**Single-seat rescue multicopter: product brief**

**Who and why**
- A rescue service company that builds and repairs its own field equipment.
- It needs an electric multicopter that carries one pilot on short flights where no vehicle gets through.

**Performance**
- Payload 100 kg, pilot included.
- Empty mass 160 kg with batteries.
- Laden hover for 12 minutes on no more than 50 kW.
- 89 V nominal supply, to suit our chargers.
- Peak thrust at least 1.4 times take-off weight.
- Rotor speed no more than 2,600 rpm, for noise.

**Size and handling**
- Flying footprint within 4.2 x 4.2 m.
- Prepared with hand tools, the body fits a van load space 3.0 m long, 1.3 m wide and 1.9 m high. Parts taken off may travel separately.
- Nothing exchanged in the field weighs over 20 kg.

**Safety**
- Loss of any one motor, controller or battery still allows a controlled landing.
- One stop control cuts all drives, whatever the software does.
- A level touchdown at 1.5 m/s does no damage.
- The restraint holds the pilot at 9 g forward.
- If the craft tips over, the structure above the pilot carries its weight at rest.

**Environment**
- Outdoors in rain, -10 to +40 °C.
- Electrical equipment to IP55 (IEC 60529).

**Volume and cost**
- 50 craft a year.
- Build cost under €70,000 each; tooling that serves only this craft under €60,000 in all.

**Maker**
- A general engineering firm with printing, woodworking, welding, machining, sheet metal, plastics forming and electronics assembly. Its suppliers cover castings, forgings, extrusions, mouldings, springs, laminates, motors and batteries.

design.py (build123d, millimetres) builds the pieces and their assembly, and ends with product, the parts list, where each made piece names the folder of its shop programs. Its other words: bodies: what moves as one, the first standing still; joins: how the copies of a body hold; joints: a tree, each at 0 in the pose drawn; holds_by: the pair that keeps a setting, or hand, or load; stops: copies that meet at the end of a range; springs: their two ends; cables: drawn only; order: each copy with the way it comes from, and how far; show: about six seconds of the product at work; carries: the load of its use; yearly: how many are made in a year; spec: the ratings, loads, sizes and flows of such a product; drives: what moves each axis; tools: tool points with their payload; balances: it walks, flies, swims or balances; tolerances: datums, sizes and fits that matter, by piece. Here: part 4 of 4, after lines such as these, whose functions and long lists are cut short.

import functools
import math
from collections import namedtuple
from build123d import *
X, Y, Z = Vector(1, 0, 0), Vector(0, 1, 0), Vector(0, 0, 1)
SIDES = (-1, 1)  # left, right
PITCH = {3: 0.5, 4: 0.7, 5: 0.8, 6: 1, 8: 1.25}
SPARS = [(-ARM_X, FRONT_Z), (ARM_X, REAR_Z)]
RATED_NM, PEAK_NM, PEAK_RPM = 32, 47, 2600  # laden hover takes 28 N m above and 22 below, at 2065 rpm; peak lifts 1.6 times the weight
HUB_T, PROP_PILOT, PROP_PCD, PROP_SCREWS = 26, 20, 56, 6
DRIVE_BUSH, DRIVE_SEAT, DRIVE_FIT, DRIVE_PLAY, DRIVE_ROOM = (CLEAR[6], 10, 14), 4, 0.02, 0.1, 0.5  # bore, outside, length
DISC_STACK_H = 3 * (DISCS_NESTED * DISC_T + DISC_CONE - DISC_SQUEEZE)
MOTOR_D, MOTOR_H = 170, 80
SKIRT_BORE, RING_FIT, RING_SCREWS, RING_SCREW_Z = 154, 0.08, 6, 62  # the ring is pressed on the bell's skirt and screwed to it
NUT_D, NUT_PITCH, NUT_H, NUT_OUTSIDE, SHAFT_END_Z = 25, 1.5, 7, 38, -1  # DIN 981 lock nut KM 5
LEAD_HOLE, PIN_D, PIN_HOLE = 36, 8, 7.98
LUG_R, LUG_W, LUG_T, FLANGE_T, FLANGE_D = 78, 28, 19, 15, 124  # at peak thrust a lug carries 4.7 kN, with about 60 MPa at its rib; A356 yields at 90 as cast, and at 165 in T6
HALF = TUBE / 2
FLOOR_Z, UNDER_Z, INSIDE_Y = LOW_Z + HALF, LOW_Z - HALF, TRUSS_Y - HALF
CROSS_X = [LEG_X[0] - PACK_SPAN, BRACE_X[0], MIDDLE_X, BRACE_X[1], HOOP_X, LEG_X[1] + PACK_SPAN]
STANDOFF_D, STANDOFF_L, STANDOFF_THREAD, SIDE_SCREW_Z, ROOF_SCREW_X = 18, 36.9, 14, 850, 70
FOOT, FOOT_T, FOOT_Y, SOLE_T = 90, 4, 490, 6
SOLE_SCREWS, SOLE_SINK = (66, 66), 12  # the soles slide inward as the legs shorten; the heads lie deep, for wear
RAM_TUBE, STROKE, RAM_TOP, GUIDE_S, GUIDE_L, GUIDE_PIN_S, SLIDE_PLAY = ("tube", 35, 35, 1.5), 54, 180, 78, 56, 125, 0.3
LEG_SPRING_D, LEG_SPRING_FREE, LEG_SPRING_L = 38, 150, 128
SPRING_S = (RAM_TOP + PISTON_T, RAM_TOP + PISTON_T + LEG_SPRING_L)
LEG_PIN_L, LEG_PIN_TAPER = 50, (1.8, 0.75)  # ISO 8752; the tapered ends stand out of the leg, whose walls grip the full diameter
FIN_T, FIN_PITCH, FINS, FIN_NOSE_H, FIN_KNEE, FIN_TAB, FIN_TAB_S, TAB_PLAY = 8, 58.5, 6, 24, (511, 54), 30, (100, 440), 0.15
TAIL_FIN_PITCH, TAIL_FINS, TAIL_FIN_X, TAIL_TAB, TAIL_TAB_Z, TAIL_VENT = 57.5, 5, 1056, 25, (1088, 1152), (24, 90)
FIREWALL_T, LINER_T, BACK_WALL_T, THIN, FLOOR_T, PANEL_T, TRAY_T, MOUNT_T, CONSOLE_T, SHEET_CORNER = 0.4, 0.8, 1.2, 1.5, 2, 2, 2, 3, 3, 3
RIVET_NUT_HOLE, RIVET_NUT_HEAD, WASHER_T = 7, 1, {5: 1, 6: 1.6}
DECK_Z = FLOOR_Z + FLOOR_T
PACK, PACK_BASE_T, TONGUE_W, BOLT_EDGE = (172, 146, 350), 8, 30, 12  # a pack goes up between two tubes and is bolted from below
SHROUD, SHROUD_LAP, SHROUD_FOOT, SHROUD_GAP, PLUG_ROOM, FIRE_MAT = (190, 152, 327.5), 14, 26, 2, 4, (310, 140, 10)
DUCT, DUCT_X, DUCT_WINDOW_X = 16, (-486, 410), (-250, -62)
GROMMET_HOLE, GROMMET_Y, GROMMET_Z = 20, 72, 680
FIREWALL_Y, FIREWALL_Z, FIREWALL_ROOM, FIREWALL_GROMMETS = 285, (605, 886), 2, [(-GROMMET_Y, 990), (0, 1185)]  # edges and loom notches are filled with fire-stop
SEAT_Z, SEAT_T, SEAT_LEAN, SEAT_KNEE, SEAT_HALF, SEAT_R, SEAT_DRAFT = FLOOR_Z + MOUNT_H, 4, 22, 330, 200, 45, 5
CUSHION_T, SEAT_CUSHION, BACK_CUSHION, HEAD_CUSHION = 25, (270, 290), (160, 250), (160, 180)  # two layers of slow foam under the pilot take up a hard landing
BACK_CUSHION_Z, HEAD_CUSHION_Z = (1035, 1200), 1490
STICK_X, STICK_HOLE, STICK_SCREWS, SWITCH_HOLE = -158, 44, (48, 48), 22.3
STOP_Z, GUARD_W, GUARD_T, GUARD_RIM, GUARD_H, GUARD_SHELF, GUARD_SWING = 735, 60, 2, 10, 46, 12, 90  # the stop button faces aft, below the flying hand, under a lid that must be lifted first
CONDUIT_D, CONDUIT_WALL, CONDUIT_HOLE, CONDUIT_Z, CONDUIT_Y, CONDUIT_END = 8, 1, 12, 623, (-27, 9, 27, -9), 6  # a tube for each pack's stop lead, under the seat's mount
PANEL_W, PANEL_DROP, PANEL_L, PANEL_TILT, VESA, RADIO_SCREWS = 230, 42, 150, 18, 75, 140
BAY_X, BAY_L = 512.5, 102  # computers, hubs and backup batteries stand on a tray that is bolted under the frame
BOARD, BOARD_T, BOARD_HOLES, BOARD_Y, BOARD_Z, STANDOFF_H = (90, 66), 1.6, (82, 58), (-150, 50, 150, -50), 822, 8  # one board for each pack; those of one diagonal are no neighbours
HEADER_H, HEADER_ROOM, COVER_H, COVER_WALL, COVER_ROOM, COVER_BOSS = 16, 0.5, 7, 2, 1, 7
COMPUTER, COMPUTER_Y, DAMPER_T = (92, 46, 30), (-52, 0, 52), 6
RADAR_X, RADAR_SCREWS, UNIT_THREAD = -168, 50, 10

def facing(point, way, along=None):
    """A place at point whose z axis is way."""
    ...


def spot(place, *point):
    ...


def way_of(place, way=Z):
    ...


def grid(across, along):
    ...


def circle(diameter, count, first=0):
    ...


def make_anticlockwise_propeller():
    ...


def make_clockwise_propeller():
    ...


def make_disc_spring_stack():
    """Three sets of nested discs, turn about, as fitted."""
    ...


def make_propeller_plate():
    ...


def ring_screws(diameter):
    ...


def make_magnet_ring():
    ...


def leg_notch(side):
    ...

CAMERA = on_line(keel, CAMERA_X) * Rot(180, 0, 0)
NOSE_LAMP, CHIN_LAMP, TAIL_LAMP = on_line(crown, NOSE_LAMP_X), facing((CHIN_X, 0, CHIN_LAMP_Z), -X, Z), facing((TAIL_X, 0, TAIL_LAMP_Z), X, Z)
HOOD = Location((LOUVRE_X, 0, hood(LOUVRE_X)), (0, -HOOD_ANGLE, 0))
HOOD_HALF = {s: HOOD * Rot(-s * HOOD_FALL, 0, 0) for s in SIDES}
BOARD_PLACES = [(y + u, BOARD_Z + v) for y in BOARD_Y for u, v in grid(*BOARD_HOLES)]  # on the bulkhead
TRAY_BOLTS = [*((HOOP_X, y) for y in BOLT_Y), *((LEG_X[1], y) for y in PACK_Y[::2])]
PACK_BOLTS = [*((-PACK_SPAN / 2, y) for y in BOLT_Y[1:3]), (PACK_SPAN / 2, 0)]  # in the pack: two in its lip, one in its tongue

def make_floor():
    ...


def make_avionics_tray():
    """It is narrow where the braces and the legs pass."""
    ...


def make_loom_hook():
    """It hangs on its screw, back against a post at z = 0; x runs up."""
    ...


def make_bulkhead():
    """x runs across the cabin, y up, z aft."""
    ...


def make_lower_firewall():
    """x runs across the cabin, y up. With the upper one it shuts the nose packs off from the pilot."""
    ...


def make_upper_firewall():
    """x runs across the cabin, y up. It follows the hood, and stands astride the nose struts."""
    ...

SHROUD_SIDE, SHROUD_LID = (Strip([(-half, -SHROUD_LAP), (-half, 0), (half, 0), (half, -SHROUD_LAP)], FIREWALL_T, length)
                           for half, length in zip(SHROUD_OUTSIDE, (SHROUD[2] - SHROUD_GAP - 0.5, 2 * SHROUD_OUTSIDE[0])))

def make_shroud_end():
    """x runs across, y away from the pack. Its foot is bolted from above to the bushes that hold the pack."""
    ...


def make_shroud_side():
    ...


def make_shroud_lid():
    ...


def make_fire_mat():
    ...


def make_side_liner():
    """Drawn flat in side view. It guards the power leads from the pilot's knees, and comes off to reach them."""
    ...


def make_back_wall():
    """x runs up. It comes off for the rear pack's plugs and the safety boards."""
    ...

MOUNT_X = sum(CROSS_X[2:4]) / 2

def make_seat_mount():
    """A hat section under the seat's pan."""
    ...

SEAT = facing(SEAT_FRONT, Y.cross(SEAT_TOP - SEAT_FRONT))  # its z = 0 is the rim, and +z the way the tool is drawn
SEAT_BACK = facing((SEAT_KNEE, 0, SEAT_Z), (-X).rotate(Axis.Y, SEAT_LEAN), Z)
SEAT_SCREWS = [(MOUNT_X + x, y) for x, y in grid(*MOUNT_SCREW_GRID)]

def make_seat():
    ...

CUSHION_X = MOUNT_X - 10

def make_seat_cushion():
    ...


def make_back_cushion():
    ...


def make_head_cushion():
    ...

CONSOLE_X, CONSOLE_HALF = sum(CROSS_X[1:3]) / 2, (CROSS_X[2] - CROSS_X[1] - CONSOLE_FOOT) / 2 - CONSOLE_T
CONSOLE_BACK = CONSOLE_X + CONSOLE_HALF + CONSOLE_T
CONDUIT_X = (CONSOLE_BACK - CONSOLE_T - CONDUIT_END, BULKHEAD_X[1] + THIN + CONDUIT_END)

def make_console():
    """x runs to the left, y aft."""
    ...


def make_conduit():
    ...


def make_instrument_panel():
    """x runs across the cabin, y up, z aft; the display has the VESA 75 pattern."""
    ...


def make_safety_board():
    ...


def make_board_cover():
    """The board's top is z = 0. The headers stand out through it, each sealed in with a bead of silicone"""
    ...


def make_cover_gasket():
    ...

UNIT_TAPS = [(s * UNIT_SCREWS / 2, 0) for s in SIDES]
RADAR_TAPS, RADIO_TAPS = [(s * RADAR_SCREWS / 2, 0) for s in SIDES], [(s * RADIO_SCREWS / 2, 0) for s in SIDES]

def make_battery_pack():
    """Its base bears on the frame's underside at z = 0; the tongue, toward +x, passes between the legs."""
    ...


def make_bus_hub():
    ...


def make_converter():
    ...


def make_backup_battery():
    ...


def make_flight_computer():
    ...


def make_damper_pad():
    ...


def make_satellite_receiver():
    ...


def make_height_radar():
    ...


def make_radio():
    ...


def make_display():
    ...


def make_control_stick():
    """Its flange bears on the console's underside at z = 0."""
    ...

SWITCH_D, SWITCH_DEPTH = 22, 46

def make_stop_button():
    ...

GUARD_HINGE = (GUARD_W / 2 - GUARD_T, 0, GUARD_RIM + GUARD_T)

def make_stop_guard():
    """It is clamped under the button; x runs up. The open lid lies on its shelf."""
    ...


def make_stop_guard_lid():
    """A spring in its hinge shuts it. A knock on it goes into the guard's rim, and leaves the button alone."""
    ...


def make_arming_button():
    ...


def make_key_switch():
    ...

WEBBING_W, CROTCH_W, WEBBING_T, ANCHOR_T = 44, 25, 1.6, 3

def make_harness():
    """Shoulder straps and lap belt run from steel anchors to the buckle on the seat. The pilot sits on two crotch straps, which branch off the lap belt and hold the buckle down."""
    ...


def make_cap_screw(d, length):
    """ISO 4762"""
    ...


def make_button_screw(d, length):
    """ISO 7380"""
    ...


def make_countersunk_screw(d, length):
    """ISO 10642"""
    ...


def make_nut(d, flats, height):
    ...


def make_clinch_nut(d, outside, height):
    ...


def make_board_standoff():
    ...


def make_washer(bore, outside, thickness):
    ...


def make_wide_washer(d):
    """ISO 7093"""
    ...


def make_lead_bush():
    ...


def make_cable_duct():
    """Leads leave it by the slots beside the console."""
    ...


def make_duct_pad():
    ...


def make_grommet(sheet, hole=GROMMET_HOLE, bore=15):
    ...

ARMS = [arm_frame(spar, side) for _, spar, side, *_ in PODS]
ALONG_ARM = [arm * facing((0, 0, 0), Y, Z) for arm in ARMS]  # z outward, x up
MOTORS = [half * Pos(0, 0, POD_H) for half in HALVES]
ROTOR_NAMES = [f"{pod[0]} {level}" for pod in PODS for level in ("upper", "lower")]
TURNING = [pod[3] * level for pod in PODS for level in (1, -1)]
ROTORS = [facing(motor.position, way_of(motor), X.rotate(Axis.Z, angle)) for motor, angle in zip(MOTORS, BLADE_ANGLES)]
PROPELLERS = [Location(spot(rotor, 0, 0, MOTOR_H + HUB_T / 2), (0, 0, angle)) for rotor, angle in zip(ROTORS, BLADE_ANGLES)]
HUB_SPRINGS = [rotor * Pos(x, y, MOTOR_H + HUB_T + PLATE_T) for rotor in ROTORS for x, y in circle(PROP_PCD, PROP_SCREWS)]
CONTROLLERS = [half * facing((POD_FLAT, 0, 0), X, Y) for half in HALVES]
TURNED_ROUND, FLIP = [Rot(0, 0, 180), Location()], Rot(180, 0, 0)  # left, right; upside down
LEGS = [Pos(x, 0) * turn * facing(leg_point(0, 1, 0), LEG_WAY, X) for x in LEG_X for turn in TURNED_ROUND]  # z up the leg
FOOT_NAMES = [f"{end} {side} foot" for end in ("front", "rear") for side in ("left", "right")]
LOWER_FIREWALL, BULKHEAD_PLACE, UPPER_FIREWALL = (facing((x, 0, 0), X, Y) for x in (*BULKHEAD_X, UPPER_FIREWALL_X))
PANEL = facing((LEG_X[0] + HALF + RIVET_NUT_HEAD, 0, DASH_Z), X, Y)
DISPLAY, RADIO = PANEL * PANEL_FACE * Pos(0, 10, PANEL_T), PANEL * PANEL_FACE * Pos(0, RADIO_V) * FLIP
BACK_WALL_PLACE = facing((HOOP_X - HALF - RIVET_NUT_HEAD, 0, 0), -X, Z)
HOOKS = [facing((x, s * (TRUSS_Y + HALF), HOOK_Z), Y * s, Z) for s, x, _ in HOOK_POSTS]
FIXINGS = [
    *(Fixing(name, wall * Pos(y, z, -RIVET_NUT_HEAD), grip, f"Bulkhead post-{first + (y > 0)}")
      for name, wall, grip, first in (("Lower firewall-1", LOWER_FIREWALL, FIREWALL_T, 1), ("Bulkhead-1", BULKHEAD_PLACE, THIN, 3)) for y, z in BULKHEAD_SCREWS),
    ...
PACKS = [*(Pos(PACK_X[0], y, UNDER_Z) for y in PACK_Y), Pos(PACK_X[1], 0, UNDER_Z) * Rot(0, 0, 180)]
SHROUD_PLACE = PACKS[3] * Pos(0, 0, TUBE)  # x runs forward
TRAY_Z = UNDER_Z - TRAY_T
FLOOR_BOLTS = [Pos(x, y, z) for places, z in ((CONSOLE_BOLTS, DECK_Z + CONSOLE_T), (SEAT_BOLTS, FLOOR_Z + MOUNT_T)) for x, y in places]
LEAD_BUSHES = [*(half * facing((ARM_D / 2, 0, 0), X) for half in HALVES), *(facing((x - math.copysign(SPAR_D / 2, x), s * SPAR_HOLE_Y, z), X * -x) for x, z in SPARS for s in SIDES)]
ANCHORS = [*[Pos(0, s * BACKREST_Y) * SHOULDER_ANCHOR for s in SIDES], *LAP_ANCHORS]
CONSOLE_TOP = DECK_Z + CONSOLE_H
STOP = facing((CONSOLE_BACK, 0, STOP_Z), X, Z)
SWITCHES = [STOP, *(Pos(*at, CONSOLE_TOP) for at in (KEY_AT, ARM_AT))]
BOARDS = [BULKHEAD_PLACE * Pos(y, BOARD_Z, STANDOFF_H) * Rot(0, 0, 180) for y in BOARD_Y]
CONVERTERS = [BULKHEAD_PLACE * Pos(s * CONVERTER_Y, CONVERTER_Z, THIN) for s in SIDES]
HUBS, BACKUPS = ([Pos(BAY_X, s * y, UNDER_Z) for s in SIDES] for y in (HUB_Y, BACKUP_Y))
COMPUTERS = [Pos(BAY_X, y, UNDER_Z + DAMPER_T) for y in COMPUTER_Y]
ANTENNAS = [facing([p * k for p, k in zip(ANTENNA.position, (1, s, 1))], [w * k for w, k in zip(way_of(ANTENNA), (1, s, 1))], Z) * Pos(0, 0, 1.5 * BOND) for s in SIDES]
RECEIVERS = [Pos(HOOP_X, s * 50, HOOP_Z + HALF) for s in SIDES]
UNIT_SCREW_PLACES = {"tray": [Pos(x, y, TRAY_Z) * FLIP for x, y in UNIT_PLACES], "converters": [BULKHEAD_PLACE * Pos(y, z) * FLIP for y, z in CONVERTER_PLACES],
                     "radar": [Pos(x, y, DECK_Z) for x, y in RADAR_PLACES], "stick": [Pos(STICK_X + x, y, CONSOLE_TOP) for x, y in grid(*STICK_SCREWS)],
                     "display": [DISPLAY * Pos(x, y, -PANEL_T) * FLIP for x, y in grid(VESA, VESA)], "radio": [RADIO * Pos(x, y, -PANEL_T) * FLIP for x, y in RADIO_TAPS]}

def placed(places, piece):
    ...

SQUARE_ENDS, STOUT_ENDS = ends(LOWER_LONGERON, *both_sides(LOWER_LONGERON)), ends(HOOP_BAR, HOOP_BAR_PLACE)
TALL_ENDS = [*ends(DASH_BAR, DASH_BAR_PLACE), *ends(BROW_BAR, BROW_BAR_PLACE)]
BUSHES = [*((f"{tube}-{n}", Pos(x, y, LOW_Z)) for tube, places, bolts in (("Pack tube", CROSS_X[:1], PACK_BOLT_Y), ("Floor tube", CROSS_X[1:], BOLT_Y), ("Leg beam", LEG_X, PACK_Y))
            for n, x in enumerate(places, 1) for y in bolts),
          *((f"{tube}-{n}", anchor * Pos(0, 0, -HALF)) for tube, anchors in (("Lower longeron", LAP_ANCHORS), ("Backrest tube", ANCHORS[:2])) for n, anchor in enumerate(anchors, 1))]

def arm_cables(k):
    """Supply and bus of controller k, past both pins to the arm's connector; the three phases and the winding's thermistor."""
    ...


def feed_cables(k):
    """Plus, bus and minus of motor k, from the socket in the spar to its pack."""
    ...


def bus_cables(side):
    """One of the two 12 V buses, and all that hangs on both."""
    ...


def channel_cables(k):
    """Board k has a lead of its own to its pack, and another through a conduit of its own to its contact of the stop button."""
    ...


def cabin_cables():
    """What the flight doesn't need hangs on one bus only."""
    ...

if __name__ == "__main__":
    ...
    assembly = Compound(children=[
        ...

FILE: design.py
        *placed([rotor * Pos(x, y, MOTOR_H - DRIVE_SEAT) for rotor in ROTORS for x, y in circle(PROP_PCD, PROP_SCREWS)], make_washer(*DRIVE_BUSH)),  # Drive bush
        *placed(ROTORS, make_magnet_ring()),  # Magnet ring
        *placed([rotor * place for rotor in ROTORS for place in ring_screws(MOTOR_D)], make_countersunk_screw(3, 8)),  # Ring screw, thread lock
        *placed([p for p, turning in zip(PROPELLERS, TURNING) if turning > 0], make_anticlockwise_propeller()),  # Anticlockwise propeller
        *placed([p for p, turning in zip(PROPELLERS, TURNING) if turning < 0], make_clockwise_propeller()),  # Clockwise propeller
        *placed([rotor * Pos(0, 0, MOTOR_H + HUB_T) for rotor in ROTORS], make_propeller_plate()),  # Propeller plate
        *placed(HUB_SPRINGS, make_disc_spring_stack()),  # Disc spring stack
        *placed([stack * Pos(0, 0, DISC_STACK_H) for stack in HUB_SPRINGS], make_button_screw(6, 50)),  # Propeller screw, thread lock

        Pos(0, 0, FLOOR_Z) * make_floor(),  # Floor-1
        *placed([Pos(sum(DUCT_X) / 2, s * GROMMET_Y, DECK_Z) for s in SIDES], make_cable_duct()),  # Cable duct
        *placed([Pos(CROSS_X[3], s * GROMMET_Y, FLOOR_Z) for s in SIDES], make_duct_pad()),  # Duct pad
        *placed([facing((CONDUIT_X[0], y, CONDUIT_Z), X) for y in CONDUIT_Y], make_conduit()),  # Conduit
        *placed([facing((CONSOLE_BACK, y, CONDUIT_Z), -X) for y in CONDUIT_Y], make_grommet(CONSOLE_T, CONDUIT_HOLE, CONDUIT_D)),  # Console grommet
        *placed([BULKHEAD_PLACE * Pos(y, CONDUIT_Z) for y in CONDUIT_Y], make_grommet(THIN, CONDUIT_HOLE, CONDUIT_D)),  # Conduit grommet
        *placed(HOOKS, make_loom_hook()),  # Loom hook
        *placed(LEAD_BUSHES, make_lead_bush()),  # Lead bush
        *placed(PACKS, make_battery_pack()),  # Battery pack
        *placed([pack * Pos(x, y, -PACK_BASE_T) * FLIP for pack in PACKS for x, y in PACK_BOLTS], make_cap_screw(8, 20)),  # Pack bolt
        *placed([*FLOOR_BOLTS, *(anchor * Pos(0, 0, ANCHOR_T) for anchor in ANCHORS), *(Pos(x, y, TRAY_Z) * FLIP for x, y in TRAY_BOLTS)], make_cap_screw(8, 20)),  # Frame bolt
        LOWER_FIREWALL * make_lower_firewall(),  # Lower firewall-1
        UPPER_FIREWALL * make_upper_firewall(),  # Upper firewall-1
        *placed([UPPER_FIREWALL * Pos(y, z) for y, z in FIREWALL_GROMMETS], make_grommet(FIREWALL_T)),  # Firewall grommet
        *placed([SHROUD_PLACE * Rot(0, 0, 90 * s) * Pos(0, SHROUD[0] / 2) for s in SIDES], make_shroud_end()),  # Shroud end
        *placed([SHROUD_PLACE * facing((0, s * SHROUD[1] / 2, SHROUD_GAP + SHROUD_SIDE.length / 2), Y * s, Z) for s in SIDES], make_shroud_side()),  # Shroud side
        SHROUD_PLACE * Pos(0, 0, SHROUD[2] + FIREWALL_T) * make_shroud_lid(),  # Shroud lid-1
        SHROUD_PLACE * facing((SHROUD[0] / 2, 0, SHROUD[2] / 2), -X, Z) * make_fire_mat(),  # Fire mat-1
        *placed([SHROUD_PLACE * Pos(x, y, FIREWALL_T) for x, y in PACK_BOLTS], make_cap_screw(8, 10)),  # Shroud bolt
        BULKHEAD_PLACE * make_bulkhead(),  # Bulkhead-1
        *placed([BULKHEAD_PLACE * Pos(s * GROMMET_Y, GROMMET_Z) for s in SIDES], make_grommet(THIN)),  # Grommet
        *placed(CONVERTERS, make_converter()),  # Converter
        *placed([BULKHEAD_PLACE * Pos(y, z) for y, z in BOARD_PLACES], make_board_standoff()),  # Board standoff
        *placed([board * Pos(0, 0, THIN - STANDOFF_H) for board in BOARDS], make_cover_gasket()),  # Cover gasket
        *placed(BOARDS, make_safety_board()),  # Safety board
        *placed([board * Pos(0, 0, BOARD_T) for board in BOARDS], make_board_cover()),  # Board cover
        *placed([BULKHEAD_PLACE * Pos(y, z, STANDOFF_H + BOARD_T + COVER_H) for y, z in BOARD_PLACES], make_cap_screw(3, 16)),  # Board screw
        Pos(0, 0, TRAY_Z) * make_avionics_tray(),  # Avionics tray-1
        *placed(HUBS, make_bus_hub()),  # Bus hub
        *placed(BACKUPS, make_backup_battery()),  # Backup battery
        Pos(BAY_X, COMPUTER_Y[1], UNDER_Z) * make_damper_pad(),  # Damper pad-1
        *placed(COMPUTERS, make_flight_computer()),  # Flight computer
        *placed([place for places in UNIT_SCREW_PLACES.values() for place in places], make_button_screw(4, 10)),  # Unit screw
        Pos(RADAR_X, 0, FLOOR_Z) * FLIP * make_height_radar(),  # Height radar-1
        *placed(RECEIVERS, make_satellite_receiver()),  # Satellite receiver
        Pos(MOUNT_X, 0, FLOOR_Z) * make_seat_mount(),  # Seat mount-1
        *placed([Pos(x, y, SEAT_Z - MOUNT_T) * FLIP for x, y in SEAT_SCREWS], make_clinch_nut(6, 11, 4)),  # Seat nut
        SEAT * make_seat(),  # Seat-1
        *placed([Pos(x, y, SEAT_Z + SEAT_T) for x, y in SEAT_SCREWS], make_wide_washer(6)),  # Seat washer
        *placed([Pos(x, y, SEAT_Z + SEAT_T + WASHER_T[6]) for x, y in SEAT_SCREWS], make_button_screw(6, 16)),  # Seat screw
        *placed([Pos(CUSHION_X, 0, SEAT_Z + SEAT_T + k * CUSHION_T) for k in range(2)], make_seat_cushion()),  # Seat cushion
        *placed([Pos(0, s * (INSIDE_Y - RIVET_NUT_HEAD - LINER_T / 2) + LINER_T / 2) * Rot(90, 0, 0) for s in SIDES], make_side_liner()),  # Side liner
        BACK_WALL_PLACE * make_back_wall(),  # Back wall-1
        *placed([SEAT_BACK * Pos(150, 0, SEAT_T), *(BACK_WALL_PLACE * Pos(z, 0, BACK_WALL_T) for z in BACK_CUSHION_Z)], make_back_cushion()),  # Back cushion
        BACK_WALL_PLACE * Pos(HEAD_CUSHION_Z, 0, BACK_WALL_T) * make_head_cushion(),  # Head cushion-1
        make_harness(),  # Harness-1
        Location((CONSOLE_X, 0, DECK_Z), (0, 0, -90)) * make_console(),  # Console-1
        Pos(STICK_X, 0, CONSOLE_TOP - CONSOLE_T) * make_control_stick(),  # Control stick-1
        STOP * make_stop_guard(),  # Stop guard-1
        STOP * make_stop_guard_lid(),  # Stop guard lid-1
        STOP * Pos(0, 0, GUARD_T) * make_stop_button(),  # Emergency stop button-1
        SWITCHES[1] * make_key_switch(),  # Master key switch-1
        SWITCHES[2] * make_arming_button(),  # Arming button-1
        *placed([switch * Pos(0, 0, -CONSOLE_T) * FLIP for switch in SWITCHES], make_nut(SWITCH_D, 26, 2.5)),  # Switch nut
        PANEL * make_instrument_panel(),  # Instrument panel-1
        DISPLAY * make_display(),  # Display-1
        RADIO * make_radio(),  # Radio-1
    ])


# ================================================================ product

def copies(name, *numbers):
    return [f"{name}-{n}" for n in numbers]


def run_of(name, count, group=0):
    """The copies of one group, where the copies come in groups of count."""
    return copies(name, *range(group * count + 1, (group + 1) * count + 1))


def made(material, finish, *names, **words):
    return {name: {"folder": name.lower().replace(" ", "_"), "material": material, "finish": finish, **words} for name in names}


def unit(what, grams, finish="black plastic", material="ABS", **words):
    return {"bought": what, "grams": grams, "finish": finish, "material": material, **words}


def thread(d, start, end, male=False, pitch=None):
    return {"male": male, "d": d, "pitch": pitch or PITCH[d], "from": list(start), "to": list(end)}


def taps(places, d=4, depth=UNIT_THREAD):
    return [thread(d, (x, y, 0), (x, y, depth)) for x, y in places]


ALLOY, SHEET, FRAME_PAINT, ANODISED, WHITE = "aluminium 6061-T6", "aluminium 5052-H32", "#232326 paint", "#2c2c30 anodised aluminium", "#eeeef6 paint"
TUBES = ["Lower longeron", "Upper longeron", "Pack tube", "Floor tube", "Leg beam", "Front bearer", "Rear bearer", "Cross tube", "Post", "Bulkhead post", "Front diagonal", "Rear diagonal", "Upper nose strut", "Lower nose strut",
         "Pack hanger", "Upper tail strut", "Lower tail strut", "Hoop upright", "Dash upright", "Hoop bar", "Dash bar", "Brow bar", "Roof rail", "Hoop stay", "Harness stay", "Backrest tube", "Leg", "Rail", "Tie", "Left brace", "Right brace"]
RING_SCREW, MOTOR_SCREW, PROPELLER_SCREW, COLLAR_SCREW = (f"{name}, thread lock" for name in ("Ring screw", "Motor screw", "Propeller screw", "Collar screw"))
STRAPS = ["Nose strap", "Tail strap", "Roof strap", "Spine strap", "Front keel strap", "Rear keel strap", "Cabin strap"]
MOTOR = "frameless outrunner motor 154 x 40, 24 slots 28 poles, 89 V 32 N m 13 kW peak, sensorless, potted, with thermistor"
BEARING = "ball bearing 6005-2RS C4, 25 x 47 x 12"
GUARD = "flip guard for a 22 mm emergency stop, with a self-closing lid"
SWITCH_THREAD = [thread(SWITCH_D, (0, 0, 0), (0, 0, -14), True, 1)]
PIECES = {
    **made(ALLOY, FRAME_PAINT, *TUBES, "Spar", "Spar gusset"),
    **made(ALLOY, FRAME_PAINT, "Tapped bush", threads=[thread(8, (0, 0, -HALF), (0, 0, HALF))]),
    **made(SHEET, FRAME_PAINT, "Sill"),
    **made(ALLOY, "#a9a9b2 paint", "Pillar"),
    **made(ALLOY, FRAME_PAINT, "Spar flange", threads=taps(circle(2 * LUG_R, 4), 8, FLANGE_T)),
    **made(ALLOY, FRAME_PAINT, "Shell standoff", threads=[thread(5, (0, 0, STANDOFF_L), (0, 0, STANDOFF_L - STANDOFF_THREAD))]),
    **made(ALLOY, ANODISED, "Ram", "Conduit"),
    **made(ALLOY, ANODISED, "Foot", threads=taps(grid(*SOLE_SCREWS), 4, FOOT_T)),
    **made("acetal (POM)", "black plastic", "Sole", "Ram guide", "Spring seat"),
    **made("ASA", WHITE, "Nose cap", "Left front panel", "Right front panel", "Left rear panel", "Right rear panel", "Tail cap", "Roof", inside="#26282c paint"),
    **made("acrylic", "clear", "Roof window"),
    **made("ASA", "#26262a plastic", "Nose fin", "Tail fin", "Seat", *STRAPS),
    **made("stainless steel 304", "stainless steel", "Lower firewall", "Upper firewall", "Shroud end", "Shroud side", "Shroud lid"),
    **made(SHEET, ANODISED, "Louvre base", "Floor", "Avionics tray", "Bulkhead", "Seat mount", "Console", "Instrument panel", "Side liner", "Back wall"),
    **made(ALLOY, ANODISED, "Arm", "Pod half", "Stator carrier", "Bell", "Propeller plate"),
    **made(ALLOY, "aluminium", "Bearing spacer"),  # the spacer grows with the carrier's shoulder as the motor warms
    **made("aluminium A356", "#d2d4e2 paint", "Collar"),  # the foundry heat-treats each casting to T6, and it is dye-checked for cracks before it is painted
    **made("alloy steel 42CrMo4", "blackened steel", "Shaft"),
    **made("mahogany", "#55565c paint", "Anticlockwise propeller", "Clockwise propeller"),  # balanced after painting
    **made("foam", "#1e1e20 foam", "Seat cushion", "Back cushion", "Head cushion", "Damper pad", "Cover gasket", "Duct pad"),
    **made("FR4", "green", "Safety board"),
    **made("PA12", "black plastic", "Board cover", "Loom hook"),
    "Stator": unit(MOTOR, 2670, "black plastic", "copper"),
    "Magnet ring": unit(MOTOR, 1100, "#2c2c30 paint", "steel"),
    "Motor controller": unit("potted sensorless motor controller 150 V 200 A, two CAN ports, IP67", 650, ANODISED, "aluminium"),
    "Battery pack": unit("lithium battery pack 89 V 34 Ah 3 kWh, 400 A peak, with BMS on CAN, thermistors, precharge, two contactors 500 A in series, each with 12 V coil and auxiliary contact, "
                         "two outlets fused 200 A, tap fused 5 A, charge socket, burst vent and rescue disconnect, IP55", 15900, "#34363a paint", "aluminium"),
    "Fire mat": unit("self-adhesive ceramic fibre mat 310 x 140 x 10, 1260 C", 56, "white felt", "felt"),
    "Arm connector": unit("blind-mate power plug 150 V, 4 x 200 A and 8 signal contacts, floating, keyed, IP67", 120, material="PA6-GF30"),
    "Arm socket": unit("blind-mate power socket 150 V, 4 x 200 A and 8 signal contacts, keyed, IP67", 130, material="PA6-GF30"),
    "Converter": unit("isolated DC converter and charger 60-130 V to 14.2 V 10 A, current-limited, with remote on, IP67", 220, ANODISED, "aluminium", threads=taps(UNIT_TAPS)),
    "Backup battery": unit("LiFePO4 backup battery 12.8 V 2.5 Ah with BMS, thermistor and fuse, IP67", 340, threads=taps(UNIT_TAPS)),
    "Bus hub": unit("power and CAN hub 12 V 15 A with main switch, 16 fused and isolated ports, IP67", 240, threads=taps(UNIT_TAPS)),
    "Flight computer": unit("flight computer 12 V 4 W with inertial units and barometer, two supply and CAN ports, IP67", 140, ANODISED, "aluminium"),
    "Satellite receiver": unit("GNSS receiver with compass 12 V 1 W, CAN, IP67", 35),
    "Height radar": unit("radar altimeter 24 GHz 12 V 2 W, CAN, IP67", 90, threads=taps(RADAR_TAPS)),
    "Radio": unit("telemetry and remote control radio 12 V 5 W, IP65", 130, threads=taps(RADIO_TAPS)),
    "Display": unit("7 inch flight display 12 V 8 W, VESA 75, IP65", 420, threads=taps(grid(VESA, VESA))),
    "Control stick": unit("three-axis Hall joystick with climb wheel 12 V, twin sensors, two CAN ports, IP67", 380, threads=[thread(4, (x, y, 0), (x, y, -UNIT_THREAD)) for x, y in grid(*STICK_SCREWS)]),
    "Emergency stop button": unit("emergency stop button 22 mm, latching, 4 NC 24 V 6 A, IP65", 100, "red plastic", threads=SWITCH_THREAD),
    "Stop guard": unit(GUARD, 22, "yellow plastic", "PC"), "Stop guard lid": unit(GUARD, 28, "clear", "PC"),
    "Master key switch": unit("key switch 22 mm, 2 NO 24 V 6 A, IP65", 70, threads=SWITCH_THREAD),
    "Arming button": unit("guarded push button 22 mm, 1 NO 24 V, IP65", 30, threads=SWITCH_THREAD),
    "Switch nut": unit("panel nut M22 x 1", 3, "steel", "brass", threads=[thread(SWITCH_D, (0, 0, 0), (0, 0, 2.5), pitch=1)]),
    "Antenna": unit("whip antenna 900 MHz on an adhesive base", 70, "#5a5a62 plastic"),
    "Camera": unit("flush camera 16 mm 12 V 1 W, IP67", 20),
    "Nose lamp": unit("LED light panel 12 V 6 W, white, IP67", 80, "white plastic", "PC"),
    "Landing lamp": unit("LED landing lamp 12 V 9 W, IP67", 60, "#c8c8d0 plastic", "PC"),
    "Tail lamp": unit("LED tail lamp 12 V 4 W, red behind a frosted lens, IP67", 260, "#dcdce6 plastic", "PC"),
    "Harness": unit("six-point harness, 44 mm polyester webbing, with 25 mm crotch straps", 1020, "black fabric", "fabric"),  # its straps, buckle and steel anchors are drawn as one
    "Leg spring": unit(f"cellular polyurethane spring {LEG_SPRING_D} x {LEG_SPRING_FREE}, 0.65 g/cm3, free length {LEG_SPRING_FREE}, 800 N at {LEG_SPRING_L}, 3000 N at {LEG_SPRING_L - STROKE}", 110, "#d8c690 foam", "TPU"),
    "Leg pin": unit(f"slotted spring pin ISO 8752 {PIN_D} x {LEG_PIN_L}, heavy duty", 11, "blackened steel", "stainless spring steel 301"),
    "Arm plug": unit("tube plug for 80 x 2", 20),
    "Square plug": unit("flush tube plug for 25 x 25 x 1.5", 3), "Hoop plug": unit("flush tube plug for 25 x 25 x 2.5", 3), "Oblong plug": unit("flush tube plug for 25 x 40 x 1.5", 4),
    "Seat washer": unit("wide washer 6.4 x 18 x 1.6", 3, "stainless steel", "stainless steel"),
    "Shell washer": unit("wide washer 5.3 x 15 x 1", 1, WHITE, "stainless steel"), "Side washer": unit("wide washer 5.3 x 15 x 1", 1, FRAME_PAINT, "stainless steel"),
    "Lead bush": unit("flanged cable bush 36 x 30 x 10", 4, material="PA6"),
    "Cable duct": unit("self-adhesive slotted cable duct 16 x 16", 72, material="PVC"),  # drawn with its lid on and one long slot a side
    "Grommet": unit("rubber grommet 15 x 20 x 1.5", 2, "black rubber", "rubber EPDM"),
    "Console grommet": unit("rubber grommet 8 x 12 x 3", 1, "black rubber", "rubber EPDM"), "Conduit grommet": unit("rubber grommet 8 x 12 x 1.5", 1, "black rubber", "rubber EPDM"),
    "Firewall grommet": unit("silicone grommet 15 x 20 x 0.4", 2, "black rubber", "silicone"),
    "Rivet nut": unit("blind rivet nut M5, flat head", 2, "zinc steel", "steel", threads=[thread(5, (0, 0, -6.5), (0, 0, -12))]),
    "Bearing outer ring": unit(BEARING, 52, "steel", "bearing steel 100Cr6"), "Bearing inner ring": unit(BEARING, 28, "steel", "bearing steel 100Cr6"),
    "Shaft nut": unit("slotted lock nut KM 5, M25 x 1.5", 28, "zinc steel", "steel", threads=[thread(NUT_D, (0, 0, 0), (0, 0, NUT_H), pitch=NUT_PITCH)]),
    "Disc spring stack": unit("stack of nine disc springs DIN 2093 A, 12.5 x 6.2 x 0.7, in three sets of three, free length 7.2, 1650 N at 6.6", 4.6, "stainless steel", "stainless spring steel 301"),
    "Collar washer": unit("hardened heavy washer DIN 7349, 8.4 x 21 x 4", 9, "zinc steel", "steel"),
    "Tab washer": unit("tab washer MB 5", 6, "zinc steel", "steel"),
    "Drive bush": unit("ring dowel 10 x 6.6 x 14", 5, "stainless steel", "stainless steel"),
    # Screws whose name says no thread lock are bought with a locking patch on the thread
    **{name: {"bought": size, "finish": "stainless steel"} for name, size in {
        RING_SCREW: "ISO10642 M3x8", "Sole screw": "ISO10642 M4x8", "Collar pin": "ISO2338 8x90", "Pod pin": "ISO2338 8x100",
        COLLAR_SCREW: "ISO4762 M8x40", MOTOR_SCREW: "ISO4762 M8x20", "Pack bolt": "ISO4762 M8x20", "Frame bolt": "ISO4762 M8x20", "Shroud bolt": "ISO4762 M8x10",
        "Pod screw": "ISO4762 M6x45", "Controller screw": "ISO4762 M4x45", "Board screw": "ISO4762 M3x16",
        PROPELLER_SCREW: "ISO7380 M6x50", "Seat screw": "ISO7380 M6x16", "Panel screw": "ISO7380 M5x16",
        "Shell screw": "ISO7380 M5x12", "Unit screw": "ISO7380 M4x10"}.items()},
    "Seat nut": {"bought": "CLINCH M6"}, "Board standoff": {"bought": "STANDOFF M3x8"},
}

PROPELLER_NAMES = [f"{'Anticlockwise' if way > 0 else 'Clockwise'} propeller-{TURNING[:k + 1].count(way)}" for k, way in enumerate(TURNING)]
BODIES = {"airframe": ["Lower longeron-1"],
          **{name: [*(f"{piece}-{k + 1}" for piece in ("Bell", "Magnet ring", "Shaft", "Bearing spacer", "Tab washer", "Shaft nut", "Propeller plate")), PROPELLER_NAMES[k],
                    *run_of("Bearing inner ring", 2, k), *run_of(RING_SCREW, RING_SCREWS, k), *run_of("Drive bush", PROP_SCREWS, k), *run_of("Disc spring stack", PROP_SCREWS, k), *run_of(PROPELLER_SCREW, PROP_SCREWS, k)]
             for k, name in enumerate(ROTOR_NAMES)},
          **{name: [*(f"{piece}-{k + 1}" for piece in ("Ram", "Foot", "Sole")), f"Spring seat-{2 * k + 1}", *run_of("Sole screw", 4, k)] for k, name in enumerate(FOOT_NAMES)},
          "stop guard lid": ["Stop guard lid-1"]}


def joined(how, piece, *others):
    return [[piece, other, how] for other in others]


def frame_joins():
    """The frame's TIG welds, its glued plugs, and what is pressed into the legs."""
    for n in (1, 2):
        posts = [*copies("Post", n, n + 2), *copies("Bulkhead post", n, n + 2), f"Front diagonal-{n}", f"Rear diagonal-{n}"]
        yield from joined("weld", f"Lower longeron-{n}", *LADDER, *posts, f"Lower nose strut-{n}", f"Lower tail strut-{n}")
        yield from joined("weld", f"Upper longeron-{n}", *posts, *copies("Cross tube", 1, 3), *(f"{tube}-{n}" for tube in ("Upper nose strut", "Upper tail strut", "Hoop upright", "Dash upright", "Sill")))
        yield from joined("weld", "Spar-1", f"Upper nose strut-{n}", f"Lower nose strut-{n}", f"Spar flange-{n}")
        yield from joined("weld", "Spar-2", f"Upper tail strut-{n}", f"Lower tail strut-{n}", f"Hoop stay-{n}", f"Harness stay-{n}", f"Spar flange-{n + 2}")
        yield from joined("weld", "Hoop bar-1", f"Hoop upright-{n}", f"Hoop stay-{n}", f"Roof rail-{n}")
        yield from joined("weld", "Dash bar-1", f"Dash upright-{n}", f"Pillar-{n}")
        yield from joined("weld", "Brow bar-1", f"Pillar-{n}", f"Roof rail-{n}")
        yield from joined("weld", f"Backrest tube-{n}", "Cross tube-1", "Hoop bar-1", f"Harness stay-{n}")
        yield from ([f"Hoop upright-{n}", f"Hoop stay-{n}", "weld"], *joined("weld", f"Pack hanger-{n}", f"Lower longeron-{n}", f"Lower nose strut-{n}"))
        yield from (*joined("weld", f"Front bearer-{n}", "Leg beam-1", "Floor tube-1"), *joined("weld", f"Rear bearer-{n}", *run_of("Floor tube", 2)), ["Cross tube-2", f"Bulkhead post-{n}", "weld"])
        yield from ([f"Shell standoff-{n}", f"Post-{n}", "weld"], [f"Shell standoff-{n + 2}", f"Roof rail-{n}", "weld"])
    for k in range(len(ARMS)):
        yield from (join for gusset in run_of("Spar gusset", 2, k) for join in joined("weld", gusset, f"Spar-{k // 2 + 1}", f"Spar flange-{k + 1}"))
    yield from ([f"Tapped bush-{n}", tube, "weld"] for n, (tube, _) in enumerate(BUSHES, 1))
    for plug, tubes in (("Square plug", ("Lower longeron-1", "Lower longeron-2")), ("Hoop plug", ("Hoop bar-1",)), ("Oblong plug", ("Dash bar-1", "Brow bar-1"))):
        yield from (join for k, tube in enumerate(tubes) for join in joined("glue", tube, *run_of(plug, 2, k)))
    for k, brace in enumerate(BRACES):
        yield from joined("weld", f"Leg-{k + 1}", f"Leg beam-{k // 2 + 1}", f"Tie-{k // 2 + 1}", f"Rail-{k % 2 + 1}", brace)
        yield from ([brace, f"Floor tube-{1 + k // 2 * 2}", "weld"], [f"Ram-{k + 1}", f"Foot-{k + 1}", "weld"], [f"Ram-{k + 1}", f"Spring seat-{2 * k + 1}", "press"])
        yield from joined("press", f"Leg-{k + 1}", *run_of("Leg pin", 2, k))


def drive_joins():
    for n in range(1, 9):
        yield from ([f"Stator-{n}", f"Stator carrier-{n}", "glue"], *joined("press", f"Bell-{n}", f"Magnet ring-{n}", f"Shaft-{n}", *run_of("Drive bush", PROP_SCREWS, n - 1)))
        yield from joined("press", f"Stator carrier-{n}", *run_of("Bearing outer ring", 2, n - 1))
        yield from joined("press", f"Shaft-{n}", *run_of("Bearing inner ring", 2, n - 1))
        yield [f"Pod half-{n}", f"Arm-{(n + 1) // 2}", "clamp"]
    for n in range(1, 5):
        yield from joined("glue", f"Arm-{n}", f"Collar-{n}", f"Arm plug-{n}", f"Arm connector-{n}", *run_of("Lead bush", 2, n - 1))
        yield from joined("press", f"Arm-{n}", f"Collar pin-{n}", f"Pod pin-{n}")


LADDER = ["Pack tube-1", *run_of("Floor tube", len(CROSS_X) - 1), *run_of("Leg beam", 2)]

BRACES = ["Left brace-1", "Right brace-1", "Right brace-2", "Left brace-2"]
SIDE_PANELS = [("Left front panel-1", "Left rear panel-1"), ("Right front panel-1", "Right rear panel-1")]
FRONT_PANELS, REAR_PANELS = zip(*SIDE_PANELS)
STRAPPED = {"Nose strap-1": [*FRONT_PANELS, "Nose cap-1"], "Front keel strap-1": FRONT_PANELS, "Tail strap-1": [*REAR_PANELS, "Tail cap-1"], "Roof strap-1": [*REAR_PANELS, "Roof-1"],
            "Spine strap-1": REAR_PANELS, "Rear keel strap-1": REAR_PANELS, "Cabin strap-1": SIDE_PANELS[0], "Cabin strap-2": SIDE_PANELS[1]}
JOINS = [
    *frame_joins(), *drive_joins(),
    *(join for n, (front, rear) in enumerate(SIDE_PANELS) for join in (
        *joined("glue", front, rear, "Nose cap-1", f"Antenna-{n + 1}"), *joined("glue", rear, "Tail cap-1", "Roof-1"))),
    *([left, right, "glue"] for left, right in zip(*SIDE_PANELS)), ["Roof window-1", "Roof-1", "glue"],
    *(join for strap, panels in STRAPPED.items() for join in joined("glue", strap, *panels)),
    *joined("glue", "Nose cap-1", "Nose lamp-1", "Landing lamp-1", "Camera-1"), *joined("glue", "Tail cap-1", "Tail lamp-1", *run_of("Tail fin", TAIL_FINS)),
    *joined("glue", "Louvre base-1", *run_of("Nose fin", FINS)), *joined("glue", "Hoop bar-1", *run_of("Satellite receiver", 2)),
    *([fixing.host, f"Rivet nut-{n}", "crimp"] for n, fixing in enumerate(FIXINGS, 1)),
    *joined("snap", "Bulkhead-1", *run_of("Grommet", 2)), *joined("snap", "Upper firewall-1", *run_of("Firewall grommet", 2)),
    *(join for k in range(2) for join in joined("glue", f"Spar-{k + 1}", *run_of("Lead bush", 2, 4 + k), *run_of("Arm socket", 2, k))),
    *joined("glue", "Floor-1", "Leg beam-1", *(copy for name in ("Floor tube", "Front bearer", "Rear bearer", "Cable duct") for copy in run_of(name, 2))),
    *(join for n in (1, 2) for join in joined("glue", f"Duct pad-{n}", "Floor tube-3", f"Cable duct-{n}")),
    *(join for wall, name in (("Console-1", "Console grommet"), ("Bulkhead-1", "Conduit grommet")) for n in range(1, len(BOARDS) + 1) for join in ([wall, f"{name}-{n}", "snap"], [f"{name}-{n}", f"Conduit-{n}", "press"])),
    *joined("press", "Bulkhead-1", *run_of("Board standoff", len(BOARD_PLACES))), *joined("glue", "Bulkhead-1", *run_of("Cover gasket", len(BOARDS))),
    *(join for n in (1, 2) for join in (*joined("weld", f"Shroud side-{n}", *run_of("Shroud end", 2), "Shroud lid-1"), [f"Shroud end-{n}", "Shroud lid-1", "weld"])),  # spot welds along the laps
    ["Shroud end-1", "Fire mat-1", "glue"],
    *joined("glue", "Damper pad-1", "Avionics tray-1", *run_of("Flight computer", 3)),  # by double-sided tape, which peels for a change
    *joined("press", "Seat mount-1", *run_of("Seat nut", 4)), *joined("glue", "Seat-1", "Seat cushion-1", "Back cushion-1"), [*run_of("Seat cushion", 2), "glue"],
    *joined("glue", "Back wall-1", *copies("Back cushion", 2, 3), "Head cushion-1"),
]


def put(pieces, way=None, travel=60):
    step = {"put": [pieces] if isinstance(pieces, str) else list(pieces)}
    return {**step, "from": [round(v, 6) for v in way.normalized()], "travel": travel} if way else step


def each(pieces, way, travel=60):
    return [put(piece, way, travel) for piece in pieces]


def led(pieces, *moves):
    """Brought in by several straight moves, listed from its place outward."""
    return {**put(pieces), "path": [[round(v, 3) for v in move] for move in moves]}


def group(name, *steps):
    return {"group": name, "steps": list(steps)}


def bushes_in(*tubes):
    return [f"Tapped bush-{n}" for n, (tube, _) in enumerate(BUSHES, 1) if tube in tubes]


def frame_order():
    # Each tube is tacked in a jig as it goes in, and all are welded before the feet and plugs go on
    yield from (put("Lower longeron-1"), put(LADDER, Y), put("Lower longeron-2", Y),
                put([*run_of("Front bearer", 2), *run_of("Rear bearer", 2), *bushes_in(*LADDER)], Z),
                put([*run_of("Post", 4), *run_of("Bulkhead post", 4), *run_of("Front diagonal", 2), *run_of("Rear diagonal", 2)], Z), put(run_of("Upper longeron", 2), Z),
                put(copies("Cross tube", 1, 3), Z), put("Cross tube-2", -X, 300))
    for n, s in enumerate(SIDES, 1):
        yield put([f"{tube}-{n}" for tube in ("Upper nose strut", "Lower nose strut", "Upper tail strut", "Lower tail strut", "Shell standoff", "Sill")], Y * s)
        yield put([f"Pack hanger-{n}", *bushes_in(f"Lower longeron-{n}")], Y * s)
    yield from (put("Spar-1", -X, 120), put("Spar-2", X + Z, 120), put([*run_of("Hoop upright", 2), *run_of("Dash upright", 2), *run_of("Backrest tube", 2)], Z), put(["Hoop bar-1", "Dash bar-1"], Z),
                put(bushes_in(*run_of("Backrest tube", 2)), -X), *(put(f"{stay}-{n}", Y * s, 260) for stay in ("Harness stay", "Hoop stay") for n, s in enumerate(SIDES, 1)),
                put(copies("Spar flange", 1, 4), -Y), put(copies("Spar flange", 2, 3), Y), put(copies("Spar gusset", 1, 3, 5, 7), Z), put(copies("Spar gusset", 2, 4, 6, 8), -Z, 30),
                put(run_of("Roof rail", 2), Z), put("Brow bar-1", -X), put(run_of("Pillar", 2), Z), put(copies("Shell standoff", 3, 4), Z), put(run_of("Leg", 4), -Z))
    for n, s in enumerate(SIDES, 1):
        yield put([BRACES[n - 1], BRACES[n + 1], f"Rail-{n}"], -leg_notch(s).axis, 220)
    yield put(run_of("Tie", 2), -Z, 120)
    for plug, places in (("Square plug", SQUARE_ENDS), ("Hoop plug", STOUT_ENDS), ("Oblong plug", TALL_ENDS)):
        yield from (put(f"{plug}-{n}", way_of(place), 30) for n, place in enumerate(places, 1))


def foot_order(k):
    # A clamp squeezes the spring while the guide's pin is driven
    n, up, free_side = k + 1, way_of(LEGS[k]), X * LEGS[k].position.X
    yield group(f"foot {n}", put(f"Foot-{n}"), put(f"Ram-{n}", up), put(f"Sole-{n}", -Z), put(run_of("Sole screw", 4, k), -Z, 20), put(f"Ram guide-{n}", up, 120), put(f"Spring seat-{2 * n - 1}", up, 30))
    yield from (put(f"Spring seat-{2 * n}", -up, 320), put(f"Leg pin-{2 * n}", free_side), put(f"Leg spring-{n}", -up, 300), put(f"@foot {n}", -up, 160), put(f"Leg pin-{2 * n - 1}", free_side))


def rivet_nuts(holds):
    return (put(f"Rivet nut-{n}", way_of(fixing.place), 20) for n, fixing in enumerate(FIXINGS, 1) if fixing.holds.startswith(holds))


def panel_screws(holds, travel=25):
    return (put(f"Panel screw-{n}", way_of(fixing.place), travel) for n, fixing in enumerate(FIXINGS, 1) if fixing.holds.startswith(holds))


def unit_screws(holds):
    owners = [name for name, places in UNIT_SCREW_PLACES.items() for _ in places]
    return put([f"Unit screw-{n}" for n, name in enumerate(owners, 1) if name == holds], way_of(UNIT_SCREW_PLACES[holds][0]), 20)


def cabin_order():
    face, boards, screws, by_door = way_of(DISPLAY), len(BOARDS), len(BOARD_PLACES), (Z * 300, Y * -500)
    yield from (
        *rivet_nuts(("Lower firewall", "Upper firewall", "Bulkhead", "Instrument panel", "Back wall", "Side liner", "Loom hook")), put(run_of("Satellite receiver", 2), Z),
        *(put(run_of("Lead bush", 2, 4 + k), X * -x, 20) for k, (x, _) in enumerate(SPARS)), *(put(f"Arm socket-{n}", way_of(arm), 160) for n, arm in enumerate(ALONG_ARM, 1)),
        *(led(f"Side liner-{n}", Y * -s * 60, X * -28, Z * 280, Y * s * 400) for n, s in enumerate(SIDES, 1)), *panel_screws("Side liner"),
        put(run_of("Duct pad", 2), Z), group("floor", put("Floor-1"), put(run_of("Cable duct", 2), Z), put("Height radar-1", -Z), unit_screws("radar")), led("@floor", Z * 30, X * 1500),
        led("Lower firewall-1", X * 4, Y * -600), *panel_screws("Lower firewall"),
        group("console", put("Console-1"), put(run_of("Console grommet", boards), X, 20), put("Control stick-1", -Z, 220), unit_screws("stick"),
              put(["Master key switch-1", "Arming button-1"], Z), put(copies("Switch nut", 2, 3), -Z)),
        led("@console", Z * 390, Y * -450), put(run_of("Frame bolt", 4), Z),
        group("seat mount", put("Seat mount-1"), put(run_of("Seat nut", 4), -Z, 20)), led("@seat mount", Z * 390, Y * -500), put(run_of("Frame bolt", 4, 1), Z),
        group("bulkhead", put("Bulkhead-1"), put(run_of("Board standoff", screws), -X, 20), put([*run_of("Grommet", 2), *run_of("Conduit grommet", boards)], X, 20),
              put([*run_of("Converter", 2), *run_of("Cover gasket", boards)], X, 20), unit_screws("converters"),
              put(run_of("Safety board", boards), X, 20), put(run_of("Board cover", boards), X, 30), put(run_of("Board screw", screws), X, 30)),
        led("@bulkhead", X * 4, Y * -560), *panel_screws("Bulkhead"), put(run_of("Conduit", boards), X, 540),
        led("Seat-1", Z * 360, Y * -550), put(run_of("Seat washer", 4), Z, 300), put(run_of("Seat screw", 4), Z, 300), *each(run_of("Seat cushion", 2), Z, 300), put("Back cushion-1", way_of(SEAT_BACK), 150),
        led("Back wall-1", X * -60, Y * -500), *panel_screws("Back wall"), put([*copies("Back cushion", 2, 3), "Head cushion-1"], -X, 200), {**put("Harness-1"), "in_place": "threaded"},
        put(copies("Frame bolt", 9, 10), -X), *(led(f"Frame bolt-{11 + n}", Y * -s * 30, Z * -40, Y * s * 500) for n, s in enumerate(SIDES)),
        led(["Stop guard-1", "Stop guard lid-1"], X * 60, *by_door), {**led("Emergency stop button-1", X * 100, *by_door), "aside": {"Stop guard lid-1": [0, -90, 0]}}, led("Switch nut-1", X * -50, Y * -120, *by_door),
        *(put(run_of("Loom hook", 3, n), Y * s) for n, s in enumerate(SIDES)), *panel_screws("Loom hook"),
        group("panel", put("Instrument panel-1"), put("Radio-1", -face), unit_screws("radio"), put("Display-1", face), unit_screws("display")),
        put("@panel", X, 200), *panel_screws("Instrument panel"),
        group("shroud", put("Shroud side-1"), put(run_of("Shroud end", 2), -Y), put("Shroud side-2", -Y), put("Shroud lid-1", Z), put("Fire mat-1", -Z, 340)),
        led("@shroud", Z * 2, X * 600), led(run_of("Shroud bolt", 2), Z * 20, X * 300), put("Shroud bolt-3", Z, 20),
        group("firewall", put("Upper firewall-1"), put(run_of("Firewall grommet", 2), X, 20)), put("@firewall", -X, 100), *panel_screws("Upper firewall"))


def shell_order():
    # The straps are cemented into the left panels and the right rear one on the bench; the right panels, the caps and the roof are then laid on them
    yield from (group("left rear", put(REAR_PANELS[0]), *each(["Cabin strap-1", "Spine strap-1", "Rear keel strap-1", "Roof strap-1", "Tail strap-1"], Y, 320)),
                group("left front", put(FRONT_PANELS[0]), *each(["Front keel strap-1", "Nose strap-1"], Y, 320)), group("right rear", put(REAR_PANELS[1]), put("Cabin strap-2", -Y, 320)))
    for n, (s, panels) in enumerate(zip(SIDES, (("@left rear", "@left front"), ("@right rear", FRONT_PANELS[1])))):
        yield from (*each(panels, Y * s, 850), put(f"Side washer-{n + 1}", Y * s, 20), put(f"Shell screw-{n + 1}", Y * s, 20), put(f"Antenna-{n + 1}", way_of(ANTENNAS[n]), 30))
    yield from (*rivet_nuts("Louvre"), put("Nose cap-1", -X), put("Tail cap-1", X), group("roof", put("Roof-1"), put("Roof window-1", -Z, 130)), put("@roof", Z, 150),
                put(run_of("Shell washer", 2), Z, 20), put(copies("Shell screw", 3, 4), Z, 20),
                group("louvre", put("Louvre base-1"), *(put(run_of("Nose fin", FINS // 2, n), way_of(HOOD_HALF[s])) for n, s in enumerate(SIDES))), put("@louvre", way_of(HOOD), 100),
                *panel_screws("Louvre", 80), put(run_of("Tail fin", TAIL_FINS), X), put("Tail lamp-1", X),
                put("Nose lamp-1", way_of(NOSE_LAMP)), put("Landing lamp-1", -X), put("Camera-1", way_of(CAMERA)))


def belly_order():
    """Avionics and packs go in from below, the way they are changed."""
    yield group("avionics", put("Avionics tray-1"), put([*run_of("Bus hub", 2), *run_of("Backup battery", 2), "Damper pad-1"], Z), unit_screws("tray"), put(run_of("Flight computer", 3), Z))
    yield from (led("@avionics", Z * -420, X * 1000), *(led(f"Frame bolt-{13 + k}", Z * -420, X * 1000) for k in range(len(TRAY_BOLTS))))
    for k, pack in enumerate(PACKS):
        yield from (led(f"Battery pack-{k + 1}", Z * -460, way_of(pack, -X) * 850), *(led(bolt, Z * -120, way_of(pack, -X) * 900) for bolt in run_of("Pack bolt", len(PACK_BOLTS), k)))


def motor_order(k):
    # The second bearing is pressed home on both its rings at once, with a stepped drift
    n, up = k + 1, way_of(MOTORS[k])
    yield group(f"rotor {n}", put(f"Bell-{n}"), put(f"Magnet ring-{n}", -up), put(f"Shaft-{n}", up, 100), put(run_of("Drive bush", PROP_SCREWS, k), up, 20),
                *(put(screw, way_of(ROTORS[k] * place), 15) for screw, place in zip(run_of(RING_SCREW, RING_SCREWS, k), ring_screws(MOTOR_D))))
    yield group(f"motor {n}", put(f"Stator carrier-{n}"), put(f"Stator-{n}", up), put([f"Bearing outer ring-{2 * n}", f"Bearing inner ring-{2 * n}"], up, 30), put(f"@rotor {n}", up, 100),
                put(f"Bearing spacer-{n}", -up), put([f"Bearing outer ring-{2 * n - 1}", f"Bearing inner ring-{2 * n - 1}"], -up, 40), *each([f"Tab washer-{n}", f"Shaft nut-{n}"], -up, 30),
                put(f"Pod half-{n}", -up), put(run_of(MOTOR_SCREW, 4, k), -up, 80))


def arm_order(k):
    # The collar's pin hole is reamed through collar and arm once their bond has cured. The connector's leads are drawn past the pins
    # and out of the bushes while the arm's tip is open, and are bolted to the controllers as these go on.
    n, out, halves = k + 1, way_of(ALONG_ARM[k]), (2 * k, 2 * k + 1)
    yield from (step for half in halves for step in motor_order(half))
    yield group(f"arm {n}", put(f"Arm-{n}"), put(f"Collar-{n}", -out, 330), put(f"Collar pin-{n}", X, 110), put(f"Pod pin-{n}", Z, 110),
                *(put(f"Lead bush-{h + 1}", way_of(CONTROLLERS[h]), 20) for h in halves), put(f"Arm connector-{n}", -out, 40), put(f"Arm plug-{n}", out, 30),
                *(put(f"@motor {h + 1}", way_of(MOTORS[h]), 70) for h in halves),
                *(step for h in halves for step in (put(run_of("Pod screw", 2, h), way_of(MOTORS[h]), 80), put(f"Motor controller-{h + 1}", way_of(CONTROLLERS[h])), put(run_of("Controller screw", 4, h), way_of(CONTROLLERS[h]), 70))))
    yield from (put(f"@arm {n}", out, 220), *each([*run_of("Collar washer", 4, k), *run_of(COLLAR_SCREW, 4, k)], out, 45))


def propeller_order(k):
    # The screws are drawn down until each stack stands at its fitted height
    up = way_of(MOTORS[k])
    yield from (put(PROPELLER_NAMES[k], up), put(f"Propeller plate-{k + 1}", up, 20), put(run_of("Disc spring stack", PROP_SCREWS, k), up, 20), put(run_of(PROPELLER_SCREW, PROP_SCREWS, k), up))


def spin(turns):
    return {name: 360 * turns * way for name, way in zip(ROTOR_NAMES, TURNING)}


product = {
    "name": "Single-seat manned rescue multicopter",
    "yearly": 50,
    "pieces": PIECES,
    "bodies": BODIES,
    "joins": JOINS,
    "joints": [*({"name": name, "type": "hinge", "on": "airframe", "moves": name, "at": list(motor.position), "axis": [0, 0, 1]} for name, motor in zip(ROTOR_NAMES, MOTORS)),
               *({"name": name, "type": "slide", "on": "airframe", "moves": name, "at": list(spot(leg, 0, 0, GUIDE_PIN_S)), "axis": list(way_of(leg)), "range": [0, STROKE]} for name, leg in zip(FOOT_NAMES, LEGS)),
               {"name": "stop guard", "type": "hinge", "on": "airframe", "moves": "stop guard lid", "at": list(spot(STOP, *GUARD_HINGE)), "axis": list(way_of(STOP, Y)), "range": [0, GUARD_SWING], "holds_by": "hand"}],
    "stops": [*({"joint": name, "at": at, "between": pair} for n, name in enumerate(FOOT_NAMES, 1) for at, pair in ((0, [f"Ram-{n}", f"Leg pin-{2 * n - 1}"]), (STROKE, [f"Foot-{n}", f"Leg-{n}"]))),
              *({"joint": "stop guard", "at": at, "between": ["Stop guard lid-1", "Stop guard-1"]} for at in (0, GUARD_SWING))],
    "springs": [{"copy": f"Leg spring-{n}", "from": [name, list(spot(leg, 0, 0, SPRING_S[0]))], "to": ["airframe", list(spot(leg, 0, 0, SPRING_S[1]))]} for n, (name, leg) in enumerate(zip(FOOT_NAMES, LEGS), 1)],
    "drives": [{"joint": name, "by": [f"Stator-{n}", f"Magnet ring-{n}"], "rated": RATED_NM, "peak": PEAK_NM, "speed": 6 * PEAK_RPM} for n, name in enumerate(ROTOR_NAMES, 1)],
    "tools": [{"on": "Seat-1", "at": [MOUNT_X, 0, SEAT_Z + SEAT_T], "payload_kg": 100}],  # the pilot's weight acts some 250 above the pan
    "balances": True,  # it flies; at rest it stands on its four feet
    "carries": [{"on": ["Seat-1"], "newtons": 1000}],
    # IP55 holds for all that is in a case or under a cover, and for the plugs; the motors are open, with potted windings and sealed bearings, and the cabin has no doors
    "spec": {"grams": 160000, "volts": 89, "watts": 50000, "run_hours": 0.2, "ip": 55, "use": "vehicle, outdoor", "rpm": PEAK_RPM},
    "tolerances": {"together": [["Collar", "Arm"]]},
    # 89 V, 101 V when full, floating, four times: each pack has two contactors in series (500 A) and a fuse (200 A) for each of its two feeds inside its case, so no lead is live
    #   until it is armed. A feed is two 35 mm2 leads and a bus lead, through a socket in the spar to one controller: 75 A in hover, and 182 A at peak
    # Motors: three 16 mm2 phases and a thermistor lead from the controller on the pod, which finds the rotor without an encoder and brakes it electrically.
    # 12 V, 10 A, twice: a converter on the tap of the rear pack (left bus) or of the right nose pack (right bus) holds its bus at 14.2 V and so charges its backup battery.
    #   One pole of the master key switches each hub on, and by it the converter; with the key out nothing draws current. The hubs stay on while the rotors turn.
    # Each of the three flight computers, the four safety boards and the stick has a lead to both hubs, with power and CAN; either bus flies the craft (7 A).
    #   The arming button is read by the stick. Each hub has a satellite receiver, whose compass is 0.6 m from the nearest feed. The left one also has the radio (and by it
    #   the antennas) and the lamps; the right one the radar and the display (and by it the camera).
    # Each safety board pulls in one pack's two contactors (1 A), which then hold themselves by their auxiliary contacts in series, so that a hung controller drops nothing. Two outputs together
    #   open that hold: on disarming, or when the flight computers shed a pack whose feed or motor has failed. The pack's BMS reads each auxiliary contact, and reports a welded contactor by CAN.
    #   The board passes both CAN pairs on to that pack's controllers.
    # The supply of both coils runs through one of the stop button's four contacts, by a lead in a metal conduit of its own: the guarded button drops all drives,
    #   and no one open lead, plug or fuse drops more than two.
    "cables": [*(c for k in range(len(MOTORS)) for c in (*arm_cables(k), *feed_cables(k))), *(c for side in range(2) for c in bus_cables(side)),
               *(c for k in range(len(BOARDS)) for c in channel_cables(k)), *cabin_cables()],
    # The frame is painted after its last weld. The feeds are drawn into the spars with their sockets, and all looms are laid before the shell goes on
    "order": [*frame_order(), *(step for k in range(len(LEGS)) for step in foot_order(k)), *cabin_order(), *shell_order(), *(step for k in range(len(ARMS)) for step in arm_order(k)), *belly_order(),
              *(step for k in range(len(MOTORS)) for step in propeller_order(k))],
    "show": [{"light": True, "seconds": 0.5}, {"move": spin(1), "seconds": 2}, {"move": spin(7), "seconds": 4, "steady": True}],
}
